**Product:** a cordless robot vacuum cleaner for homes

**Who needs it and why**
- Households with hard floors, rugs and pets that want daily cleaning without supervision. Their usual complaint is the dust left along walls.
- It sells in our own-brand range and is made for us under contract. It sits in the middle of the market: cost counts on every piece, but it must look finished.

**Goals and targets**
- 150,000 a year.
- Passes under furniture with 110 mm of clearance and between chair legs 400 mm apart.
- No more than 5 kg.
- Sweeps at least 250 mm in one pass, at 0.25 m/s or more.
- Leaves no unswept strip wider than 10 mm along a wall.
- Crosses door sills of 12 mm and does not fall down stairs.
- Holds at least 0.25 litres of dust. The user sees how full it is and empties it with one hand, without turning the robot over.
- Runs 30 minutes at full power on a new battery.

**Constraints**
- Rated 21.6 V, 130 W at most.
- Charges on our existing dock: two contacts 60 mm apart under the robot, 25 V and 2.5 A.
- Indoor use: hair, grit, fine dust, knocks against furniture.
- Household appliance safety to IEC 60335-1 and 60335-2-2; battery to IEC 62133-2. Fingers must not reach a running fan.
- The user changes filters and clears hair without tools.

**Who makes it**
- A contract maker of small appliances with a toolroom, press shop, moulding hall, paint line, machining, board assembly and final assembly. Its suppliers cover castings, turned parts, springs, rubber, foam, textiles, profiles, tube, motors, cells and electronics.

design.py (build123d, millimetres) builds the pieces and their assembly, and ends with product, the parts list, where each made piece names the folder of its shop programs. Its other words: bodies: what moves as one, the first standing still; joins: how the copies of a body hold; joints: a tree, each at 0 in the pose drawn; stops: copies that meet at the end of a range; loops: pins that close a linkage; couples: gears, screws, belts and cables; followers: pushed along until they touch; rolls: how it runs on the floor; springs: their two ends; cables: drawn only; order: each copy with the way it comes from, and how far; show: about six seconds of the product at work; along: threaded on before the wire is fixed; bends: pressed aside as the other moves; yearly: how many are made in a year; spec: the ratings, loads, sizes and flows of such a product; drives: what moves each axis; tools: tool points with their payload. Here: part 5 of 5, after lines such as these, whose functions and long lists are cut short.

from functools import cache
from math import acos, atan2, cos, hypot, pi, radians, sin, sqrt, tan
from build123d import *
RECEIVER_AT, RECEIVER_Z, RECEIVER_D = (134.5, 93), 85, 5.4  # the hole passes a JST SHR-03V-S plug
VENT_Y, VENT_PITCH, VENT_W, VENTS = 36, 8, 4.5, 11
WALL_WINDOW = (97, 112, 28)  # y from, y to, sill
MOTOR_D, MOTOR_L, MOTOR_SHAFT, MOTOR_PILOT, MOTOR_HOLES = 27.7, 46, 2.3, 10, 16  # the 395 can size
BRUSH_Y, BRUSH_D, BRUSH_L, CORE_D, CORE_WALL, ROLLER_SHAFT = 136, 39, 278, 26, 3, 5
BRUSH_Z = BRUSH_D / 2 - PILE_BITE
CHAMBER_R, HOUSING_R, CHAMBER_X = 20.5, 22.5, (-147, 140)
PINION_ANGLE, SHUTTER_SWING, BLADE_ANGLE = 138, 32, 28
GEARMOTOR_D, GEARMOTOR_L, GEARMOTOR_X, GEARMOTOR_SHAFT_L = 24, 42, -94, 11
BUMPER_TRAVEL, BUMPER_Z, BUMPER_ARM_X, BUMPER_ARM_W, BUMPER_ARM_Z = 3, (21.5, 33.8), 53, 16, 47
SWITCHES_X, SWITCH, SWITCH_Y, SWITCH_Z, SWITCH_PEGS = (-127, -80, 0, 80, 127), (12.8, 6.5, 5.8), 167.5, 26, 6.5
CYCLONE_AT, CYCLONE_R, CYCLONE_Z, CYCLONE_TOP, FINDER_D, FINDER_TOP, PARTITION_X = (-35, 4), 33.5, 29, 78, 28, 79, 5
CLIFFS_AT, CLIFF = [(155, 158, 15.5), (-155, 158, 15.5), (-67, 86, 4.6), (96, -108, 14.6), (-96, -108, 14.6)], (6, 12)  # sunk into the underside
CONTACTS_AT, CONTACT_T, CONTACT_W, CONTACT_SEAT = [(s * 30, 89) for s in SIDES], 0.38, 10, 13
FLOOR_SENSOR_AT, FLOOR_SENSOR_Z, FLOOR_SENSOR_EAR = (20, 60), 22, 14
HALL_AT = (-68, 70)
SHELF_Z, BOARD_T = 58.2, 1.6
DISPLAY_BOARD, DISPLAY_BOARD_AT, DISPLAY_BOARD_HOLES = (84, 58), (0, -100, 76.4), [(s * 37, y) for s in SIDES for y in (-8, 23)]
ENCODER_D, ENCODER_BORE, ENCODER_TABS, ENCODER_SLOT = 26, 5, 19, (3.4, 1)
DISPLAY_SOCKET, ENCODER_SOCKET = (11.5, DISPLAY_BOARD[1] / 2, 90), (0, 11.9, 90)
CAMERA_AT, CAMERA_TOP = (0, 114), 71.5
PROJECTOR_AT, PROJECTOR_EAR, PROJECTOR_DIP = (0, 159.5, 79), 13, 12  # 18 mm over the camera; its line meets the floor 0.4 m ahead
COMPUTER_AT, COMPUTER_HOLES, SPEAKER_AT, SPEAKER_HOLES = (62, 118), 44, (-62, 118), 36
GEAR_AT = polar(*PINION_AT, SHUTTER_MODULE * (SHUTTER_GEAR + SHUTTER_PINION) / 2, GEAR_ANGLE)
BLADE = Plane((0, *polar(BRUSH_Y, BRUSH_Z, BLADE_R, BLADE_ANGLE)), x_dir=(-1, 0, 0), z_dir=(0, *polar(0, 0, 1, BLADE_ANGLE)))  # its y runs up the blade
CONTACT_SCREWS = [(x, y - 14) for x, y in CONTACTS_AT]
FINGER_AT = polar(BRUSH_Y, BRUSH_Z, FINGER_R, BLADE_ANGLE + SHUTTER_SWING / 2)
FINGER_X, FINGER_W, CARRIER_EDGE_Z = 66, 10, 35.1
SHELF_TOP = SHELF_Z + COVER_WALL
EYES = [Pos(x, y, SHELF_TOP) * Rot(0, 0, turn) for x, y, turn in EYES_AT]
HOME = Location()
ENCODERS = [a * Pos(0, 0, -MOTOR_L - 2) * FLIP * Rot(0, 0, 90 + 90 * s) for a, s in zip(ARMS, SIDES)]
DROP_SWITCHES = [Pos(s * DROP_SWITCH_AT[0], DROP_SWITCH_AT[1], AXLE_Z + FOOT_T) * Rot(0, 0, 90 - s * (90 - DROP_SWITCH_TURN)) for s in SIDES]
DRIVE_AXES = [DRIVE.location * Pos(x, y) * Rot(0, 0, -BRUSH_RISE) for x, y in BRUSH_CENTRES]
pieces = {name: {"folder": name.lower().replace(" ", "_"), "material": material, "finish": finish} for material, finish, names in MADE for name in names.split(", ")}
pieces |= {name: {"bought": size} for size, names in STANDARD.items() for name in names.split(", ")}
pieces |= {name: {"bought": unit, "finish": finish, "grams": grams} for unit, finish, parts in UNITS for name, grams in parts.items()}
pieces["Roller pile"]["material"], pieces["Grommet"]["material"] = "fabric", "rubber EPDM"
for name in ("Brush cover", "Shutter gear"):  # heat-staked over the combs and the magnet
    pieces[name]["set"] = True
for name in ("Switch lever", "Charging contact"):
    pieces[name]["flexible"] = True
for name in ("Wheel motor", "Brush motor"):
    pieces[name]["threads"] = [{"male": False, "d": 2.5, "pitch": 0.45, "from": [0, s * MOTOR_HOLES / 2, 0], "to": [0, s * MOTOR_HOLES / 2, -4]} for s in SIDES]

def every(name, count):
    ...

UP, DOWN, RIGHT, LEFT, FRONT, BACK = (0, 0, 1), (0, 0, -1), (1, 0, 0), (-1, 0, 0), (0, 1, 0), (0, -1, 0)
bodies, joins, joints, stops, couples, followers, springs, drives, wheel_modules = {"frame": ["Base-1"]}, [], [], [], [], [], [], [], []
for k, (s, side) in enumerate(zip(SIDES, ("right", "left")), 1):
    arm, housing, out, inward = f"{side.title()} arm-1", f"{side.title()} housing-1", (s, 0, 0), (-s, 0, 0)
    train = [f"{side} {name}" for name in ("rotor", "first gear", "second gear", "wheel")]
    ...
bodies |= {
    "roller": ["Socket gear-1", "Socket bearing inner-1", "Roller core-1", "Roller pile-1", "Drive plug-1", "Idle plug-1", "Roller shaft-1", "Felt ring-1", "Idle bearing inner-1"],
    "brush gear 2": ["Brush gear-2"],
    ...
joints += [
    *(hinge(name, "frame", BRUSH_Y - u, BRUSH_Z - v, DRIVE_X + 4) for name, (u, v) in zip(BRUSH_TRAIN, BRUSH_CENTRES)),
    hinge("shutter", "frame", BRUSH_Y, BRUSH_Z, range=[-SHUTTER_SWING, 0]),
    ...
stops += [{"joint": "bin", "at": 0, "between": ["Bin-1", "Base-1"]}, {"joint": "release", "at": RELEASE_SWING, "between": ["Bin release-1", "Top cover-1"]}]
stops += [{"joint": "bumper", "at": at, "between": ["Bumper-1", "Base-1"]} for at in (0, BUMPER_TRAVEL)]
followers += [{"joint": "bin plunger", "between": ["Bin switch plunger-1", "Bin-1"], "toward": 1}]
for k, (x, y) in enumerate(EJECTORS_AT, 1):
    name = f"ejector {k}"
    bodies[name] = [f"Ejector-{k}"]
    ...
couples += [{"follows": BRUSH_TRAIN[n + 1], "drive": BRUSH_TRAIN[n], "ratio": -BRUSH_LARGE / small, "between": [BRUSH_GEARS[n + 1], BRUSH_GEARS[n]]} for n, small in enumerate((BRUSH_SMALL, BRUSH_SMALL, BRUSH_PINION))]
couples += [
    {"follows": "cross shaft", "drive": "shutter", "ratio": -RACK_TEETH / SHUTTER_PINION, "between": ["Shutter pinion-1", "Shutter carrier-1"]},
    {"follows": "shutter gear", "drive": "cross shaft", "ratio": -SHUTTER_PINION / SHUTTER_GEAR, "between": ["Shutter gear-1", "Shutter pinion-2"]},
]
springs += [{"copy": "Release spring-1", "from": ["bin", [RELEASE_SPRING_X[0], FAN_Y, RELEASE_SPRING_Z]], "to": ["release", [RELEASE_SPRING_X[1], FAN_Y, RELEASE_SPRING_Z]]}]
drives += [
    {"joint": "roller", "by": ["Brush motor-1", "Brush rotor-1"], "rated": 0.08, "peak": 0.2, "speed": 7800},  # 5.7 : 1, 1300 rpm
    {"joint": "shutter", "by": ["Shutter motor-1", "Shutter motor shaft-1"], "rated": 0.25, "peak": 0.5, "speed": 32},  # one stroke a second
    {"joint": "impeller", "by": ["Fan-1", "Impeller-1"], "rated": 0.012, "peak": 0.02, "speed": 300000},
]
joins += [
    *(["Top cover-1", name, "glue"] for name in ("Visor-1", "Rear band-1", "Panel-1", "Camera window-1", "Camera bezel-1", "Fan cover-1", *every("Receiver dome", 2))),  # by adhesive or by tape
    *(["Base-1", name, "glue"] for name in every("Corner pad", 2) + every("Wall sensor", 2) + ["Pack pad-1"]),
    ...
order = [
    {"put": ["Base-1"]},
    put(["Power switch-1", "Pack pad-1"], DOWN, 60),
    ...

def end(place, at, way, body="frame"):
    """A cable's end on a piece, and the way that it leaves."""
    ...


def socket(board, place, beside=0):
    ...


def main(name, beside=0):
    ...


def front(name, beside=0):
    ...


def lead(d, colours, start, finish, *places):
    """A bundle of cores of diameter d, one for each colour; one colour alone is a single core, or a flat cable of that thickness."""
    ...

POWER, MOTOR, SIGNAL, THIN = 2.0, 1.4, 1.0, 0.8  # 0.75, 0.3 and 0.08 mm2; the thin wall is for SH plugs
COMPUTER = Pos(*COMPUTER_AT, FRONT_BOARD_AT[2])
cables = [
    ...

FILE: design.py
    lead(MOTOR, "red black orange", main("front power"), front("power"), (-40.5, -67, 66.5), (-62.5, -62.5, 71), (-84, -48, 73), (-100, -34, 71), (-105.8, -14, 71), (-105.8, 24, 71), (-98.5, 43.5, 71), (-80, 49.5, 71), (-51.5, 54, 71)),
    lead(SIGNAL, "black white green yellow", main("front data"), front("data"), (-50, -68, 67), (-68, -62, 74.5), (-86, -48, 77), (-100, -34, 76), (-105.8, -14, 75), (-105.8, 24, 75), (-98.5, 43.5, 75), (-80, 49, 75), (-41, 54, 71)),
    lead(SIGNAL, "red black white yellow green blue orange", main("display"), socket(DISPLAY_BOARD_AT, DISPLAY_SOCKET), (15, -68, 67.5), (34, -62, 70.5), (54, -52, 71), (66, -47, 72.5), (71.5, -54, 75.5), (62, -62, 77.5), (34, -61.5, 78), (15.5, -63.5, 79)),
    lead(THIN, "red orange yellow green black blue", end(ENCODERS[0], (*ENCODER_SOCKET[:2], BOARD_T + 1.5), FRONT, "right arm"), main("right wheel"), (75, -51, 60.5), (66, -47, 64), (58, -52, 65), (58.5, -61, 65.5), (63.5, -69.5, 65.6)),
    lead(THIN, "red orange yellow green black blue", end(ENCODERS[1], (*ENCODER_SOCKET[:2], BOARD_T + 1.5), FRONT, "left arm"), main("left wheel"), (-80, -52, 60), (-87.5, -52, 63.5), (-91, -59, 64), (-84, -65.5, 64.5), (-70, -68.5, 65.4)),
    lead(SIGNAL, "white black", end(DROP_SWITCHES[0], (-4, 0, SWITCH[1]), UP), main("right drop"), (124, -80, 57), (105, -92, 64)),
    lead(SIGNAL, "white black", end(DROP_SWITCHES[1], (-4, 0, SWITCH[1]), UP), main("left drop"), (-124, -80, 57), (-105, -92, 64)),
    lead(SIGNAL, "white", end(Pos(*CLIFFS_AT[3]), (0, 0, 11), UP), main("right cliff"), (88.5, -107, 48.5)),
    lead(SIGNAL, "white", end(Pos(*CLIFFS_AT[4]), (0, 0, 11), UP), main("left cliff"), (-88.5, -107, 48.5)),
    lead(MOTOR, "red", end(Pos(*CONTACT_SCREWS[0]), (3.5, -3, CONTACT_SEAT + CONTACT_T), UP), front("contacts", -2), (3, 62, 47)),
    lead(MOTOR, "black", end(Pos(*CONTACT_SCREWS[1]), (-3.5, -3, CONTACT_SEAT + CONTACT_T), UP), front("contacts", 2), (-33, 70, 42), (-18, 60, 54)),
    lead(MOTOR, "red", end(DRIVE_AXES[3], (ENCODER_TABS / 2, 0, -MOTOR_L - 4.4), DOWN), front("brush", -1), (84, 61, 48)),
    lead(MOTOR, "black", end(DRIVE_AXES[3], (-ENCODER_TABS / 2, 0, -MOTOR_L - 4.4), DOWN), front("brush", 1), (87, 66, 40)),
    lead(SIGNAL, "red black", end(HOME, (GEARMOTOR_X - GEARMOTOR_L, *GEAR_AT), LEFT), front("shutter"), (-142, 78, 45), (-129, 71, 53), (-110, 64, 61)),
    lead(SIGNAL, "orange", end(Pos(*HALL_AT), (1, 5, 27.2), UP), front("hall"), (-64, 62, 54)),
    lead(SIGNAL, "white", end(Pos(*FLOOR_SENSOR_AT), (0, 0, FLOOR_SENSOR_Z + BOARD_T), UP), front("floor"), (20, 61, 57)),
    lead(SIGNAL, "white", end(Pos(*CLIFFS_AT[0]), (0, 2, 11), UP), front("right cliff"), (145, 133, 38), (131, 111, 48), (108, 77, 76), (97, 62, 71)),
    lead(SIGNAL, "white", end(Pos(*CLIFFS_AT[1]), (0, 2, 11), UP), front("left cliff"), (-153, 142, 39.5), (-149, 110, 38.5), (-134, 94, 50), (-119, 78, 71), (-105, 62.5, 67)),
    lead(SIGNAL, "white", end(Pos(*CLIFFS_AT[2]), (0, 0, 11), UP), front("middle cliff"), (-65, 76, 36), (-55, 62, 54)),
    lead(SIGNAL, "white", end(HOME, (164.2, WALL_WINDOW[0] + 2, WALL_WINDOW[2] + 9.5), UP), front("right wall"), (142, 89, 47), (115, 65, 54)),
    lead(SIGNAL, "white", end(HOME, (-164.2, WALL_WINDOW[0] + 2, WALL_WINDOW[2] + 9.5), UP), front("left wall"), (-143, 79, 48), (-119, 64, 59)),
    lead(SIGNAL, "white black", end(HOME, (SWITCHES_X[0], SWITCH_Y - 1, SWITCH_Z + SWITCH[2]), UP), front("bumper"), (-125, 166.5, 36.5), (-105.5, 159, 43.5), (-106, 141, 62), (-102.5, 130, 65), (-84.5, 110.5, 67.5), (-73, 98, 75.5)),
    lead(SIGNAL, "white black", end(HOME, (SWITCHES_X[1], SWITCH_Y - 1, SWITCH_Z + SWITCH[2]), UP), front("bumper"), (-95, 157, 64), (-94, 116, 70)),
    lead(SIGNAL, "white black", end(HOME, (SWITCHES_X[2], SWITCH_Y - 1, SWITCH_Z + SWITCH[2]), UP), front("bumper"), (-18, 165, 61), (-26, 157, 69), (-63, 114, 76)),
    lead(SIGNAL, "white black", end(HOME, (SWITCHES_X[3], SWITCH_Y - 1, SWITCH_Z + SWITCH[2]), UP), front("bumper"), (62, 148, 51), (30, 134, 49), (4, 106, 53), (-13, 105, 55), (-55, 97, 76)),
    lead(SIGNAL, "white black", end(HOME, (SWITCHES_X[4], SWITCH_Y - 1, SWITCH_Z + SWITCH[2]), UP), front("bumper"), (96.5, 156, 44.5), (63, 127.5, 50.5), (47, 125, 52.5), (26.5, 112.5, 44), (-15, 106.5, 56), (-51.5, 103.5, 75)),
    lead(SIGNAL, "white", end(EYES[4], (0, -6, 10), BACK), front("eye 1"), (-89, 113, 76)),
    lead(SIGNAL, "white", end(EYES[2], (0, -6, 10), BACK), front("eye 2"), (-52, 120, 72)),
    lead(SIGNAL, "white", end(EYES[1], (0, -6, 10), BACK), front("eye 3"), (51, 122, 71)),
    lead(SIGNAL, "white", end(EYES[3], (0, -6, 10), BACK), front("eye 4"), (86, 117, 73)),
    lead(THIN, "white", end(Pos(*RECEIVER_AT), (0, 0, RECEIVER_Z - 7), DOWN), front("right receiver"), (132, 88, 68), (126, 68, 60), (108, 52, 64), (90, 58, 74), (90, 80, 77)),
    lead(THIN, "white", end(Pos(-RECEIVER_AT[0], RECEIVER_AT[1]), (0, 0, RECEIVER_Z - 7), DOWN), front("left receiver"), (-132, 88, 68), (-126, 68, 60), (-112, 52, 62), (-96, 60, 75), (-93, 80, 77)),
    lead(SIGNAL, "red black white green", end(COMPUTER, (12, -4, 3.5), UP), front("computer"), (45, 111, 73)),
    lead(SIGNAL, "orange", end(EYES[0], (0, -6, 8), BACK), end(COMPUTER, (-17, 9, 3), LEFT), (8, 140, 68), (30, 133, 68)),
    lead(SIGNAL, "white", end(Pos(*PROJECTOR_AT), (7.5, -2, 0), DOWN), end(COMPUTER, (-17, 6, 3), LEFT), (9.5, 151.5, 73.6), (14, 139, 70), (30, 128, 68)),
    lead(SIGNAL, "orange", end(Pos(*CAMERA_AT), (7, 3.5, SHELF_TOP + 5.5), RIGHT), end(COMPUTER, (-17, 2, 3), LEFT), (26, 119, 67)),
    lead(SIGNAL, "red black", end(Pos(*SPEAKER_AT), (7, 3, SHELF_TOP + 6.5), RIGHT), end(COMPUTER, (-17, -2, 3), LEFT), (11, 121, 69)),
]

product = {
    "name": "Robot vacuum cleaner with cyclone bin and edge shutter",
    "yearly": 150000,
    "pieces": pieces,
    "bodies": bodies,
    "joins": joins,
    "joints": joints,
    "stops": stops,
    "loops": [{"between": ["blade", "shutter"], "type": "slot", "at": [FINGER_X, *FINGER_AT], "axis": [1, 0, 0], "along": list(BLADE.z_dir)}],
    "couples": couples,
    "followers": followers,
    "springs": springs,
    "bends": [[name, "Bumper-1"] for name in every("Switch lever", 5)],
    "drives": drives,
    "tools": [{"on": "Bin-1", "at": [*CYCLONE_AT, 50], "payload_kg": 0.15}],  # 0.3 litres of dust
    "rolls": {"along": list(FRONT), "wheels": [["right wheel", "Tyre-1"], ["left wheel", "Tyre-2"], *([f"support roller {k}", f"Support roller-{k}"] for k in (1, 2, 3))]},
    "cables": [core for cores in cables for core in cores],
    "order": order,
    "show": [
        {"move": {"roll": 400, "roller": -2160, "impeller": 3600}, "seconds": 2.5, "steady": True},
        {"move": {"bumper": BUMPER_TRAVEL}, "seconds": 0.3},
        {"move": {"shutter": -SHUTTER_SWING, "bumper": 0, "roll": 397, "roller": -2880, "impeller": 5040}, "seconds": 1},
        {"move": {"roll": 200, "roller": -4320, "impeller": 7200}, "seconds": 1.5, "steady": True},
        {"move": {"shutter": 0, "roller": -5040, "impeller": 8640}, "seconds": 1},
    ],
    "spec": {
        "size": [340, 348, 97], "grams": 4300, "volts": 21.6, "watts": 130,
        "flows": [{"of": "air", "in": [0, BRUSH_Y - HOUSING_R - 3, BRUSH_Z + 4], "out": [113, VENT_Y - 8 * VENT_PITCH, 86.5]}],  # funnel, cyclone, filters, fan, duct, vents
    },
}
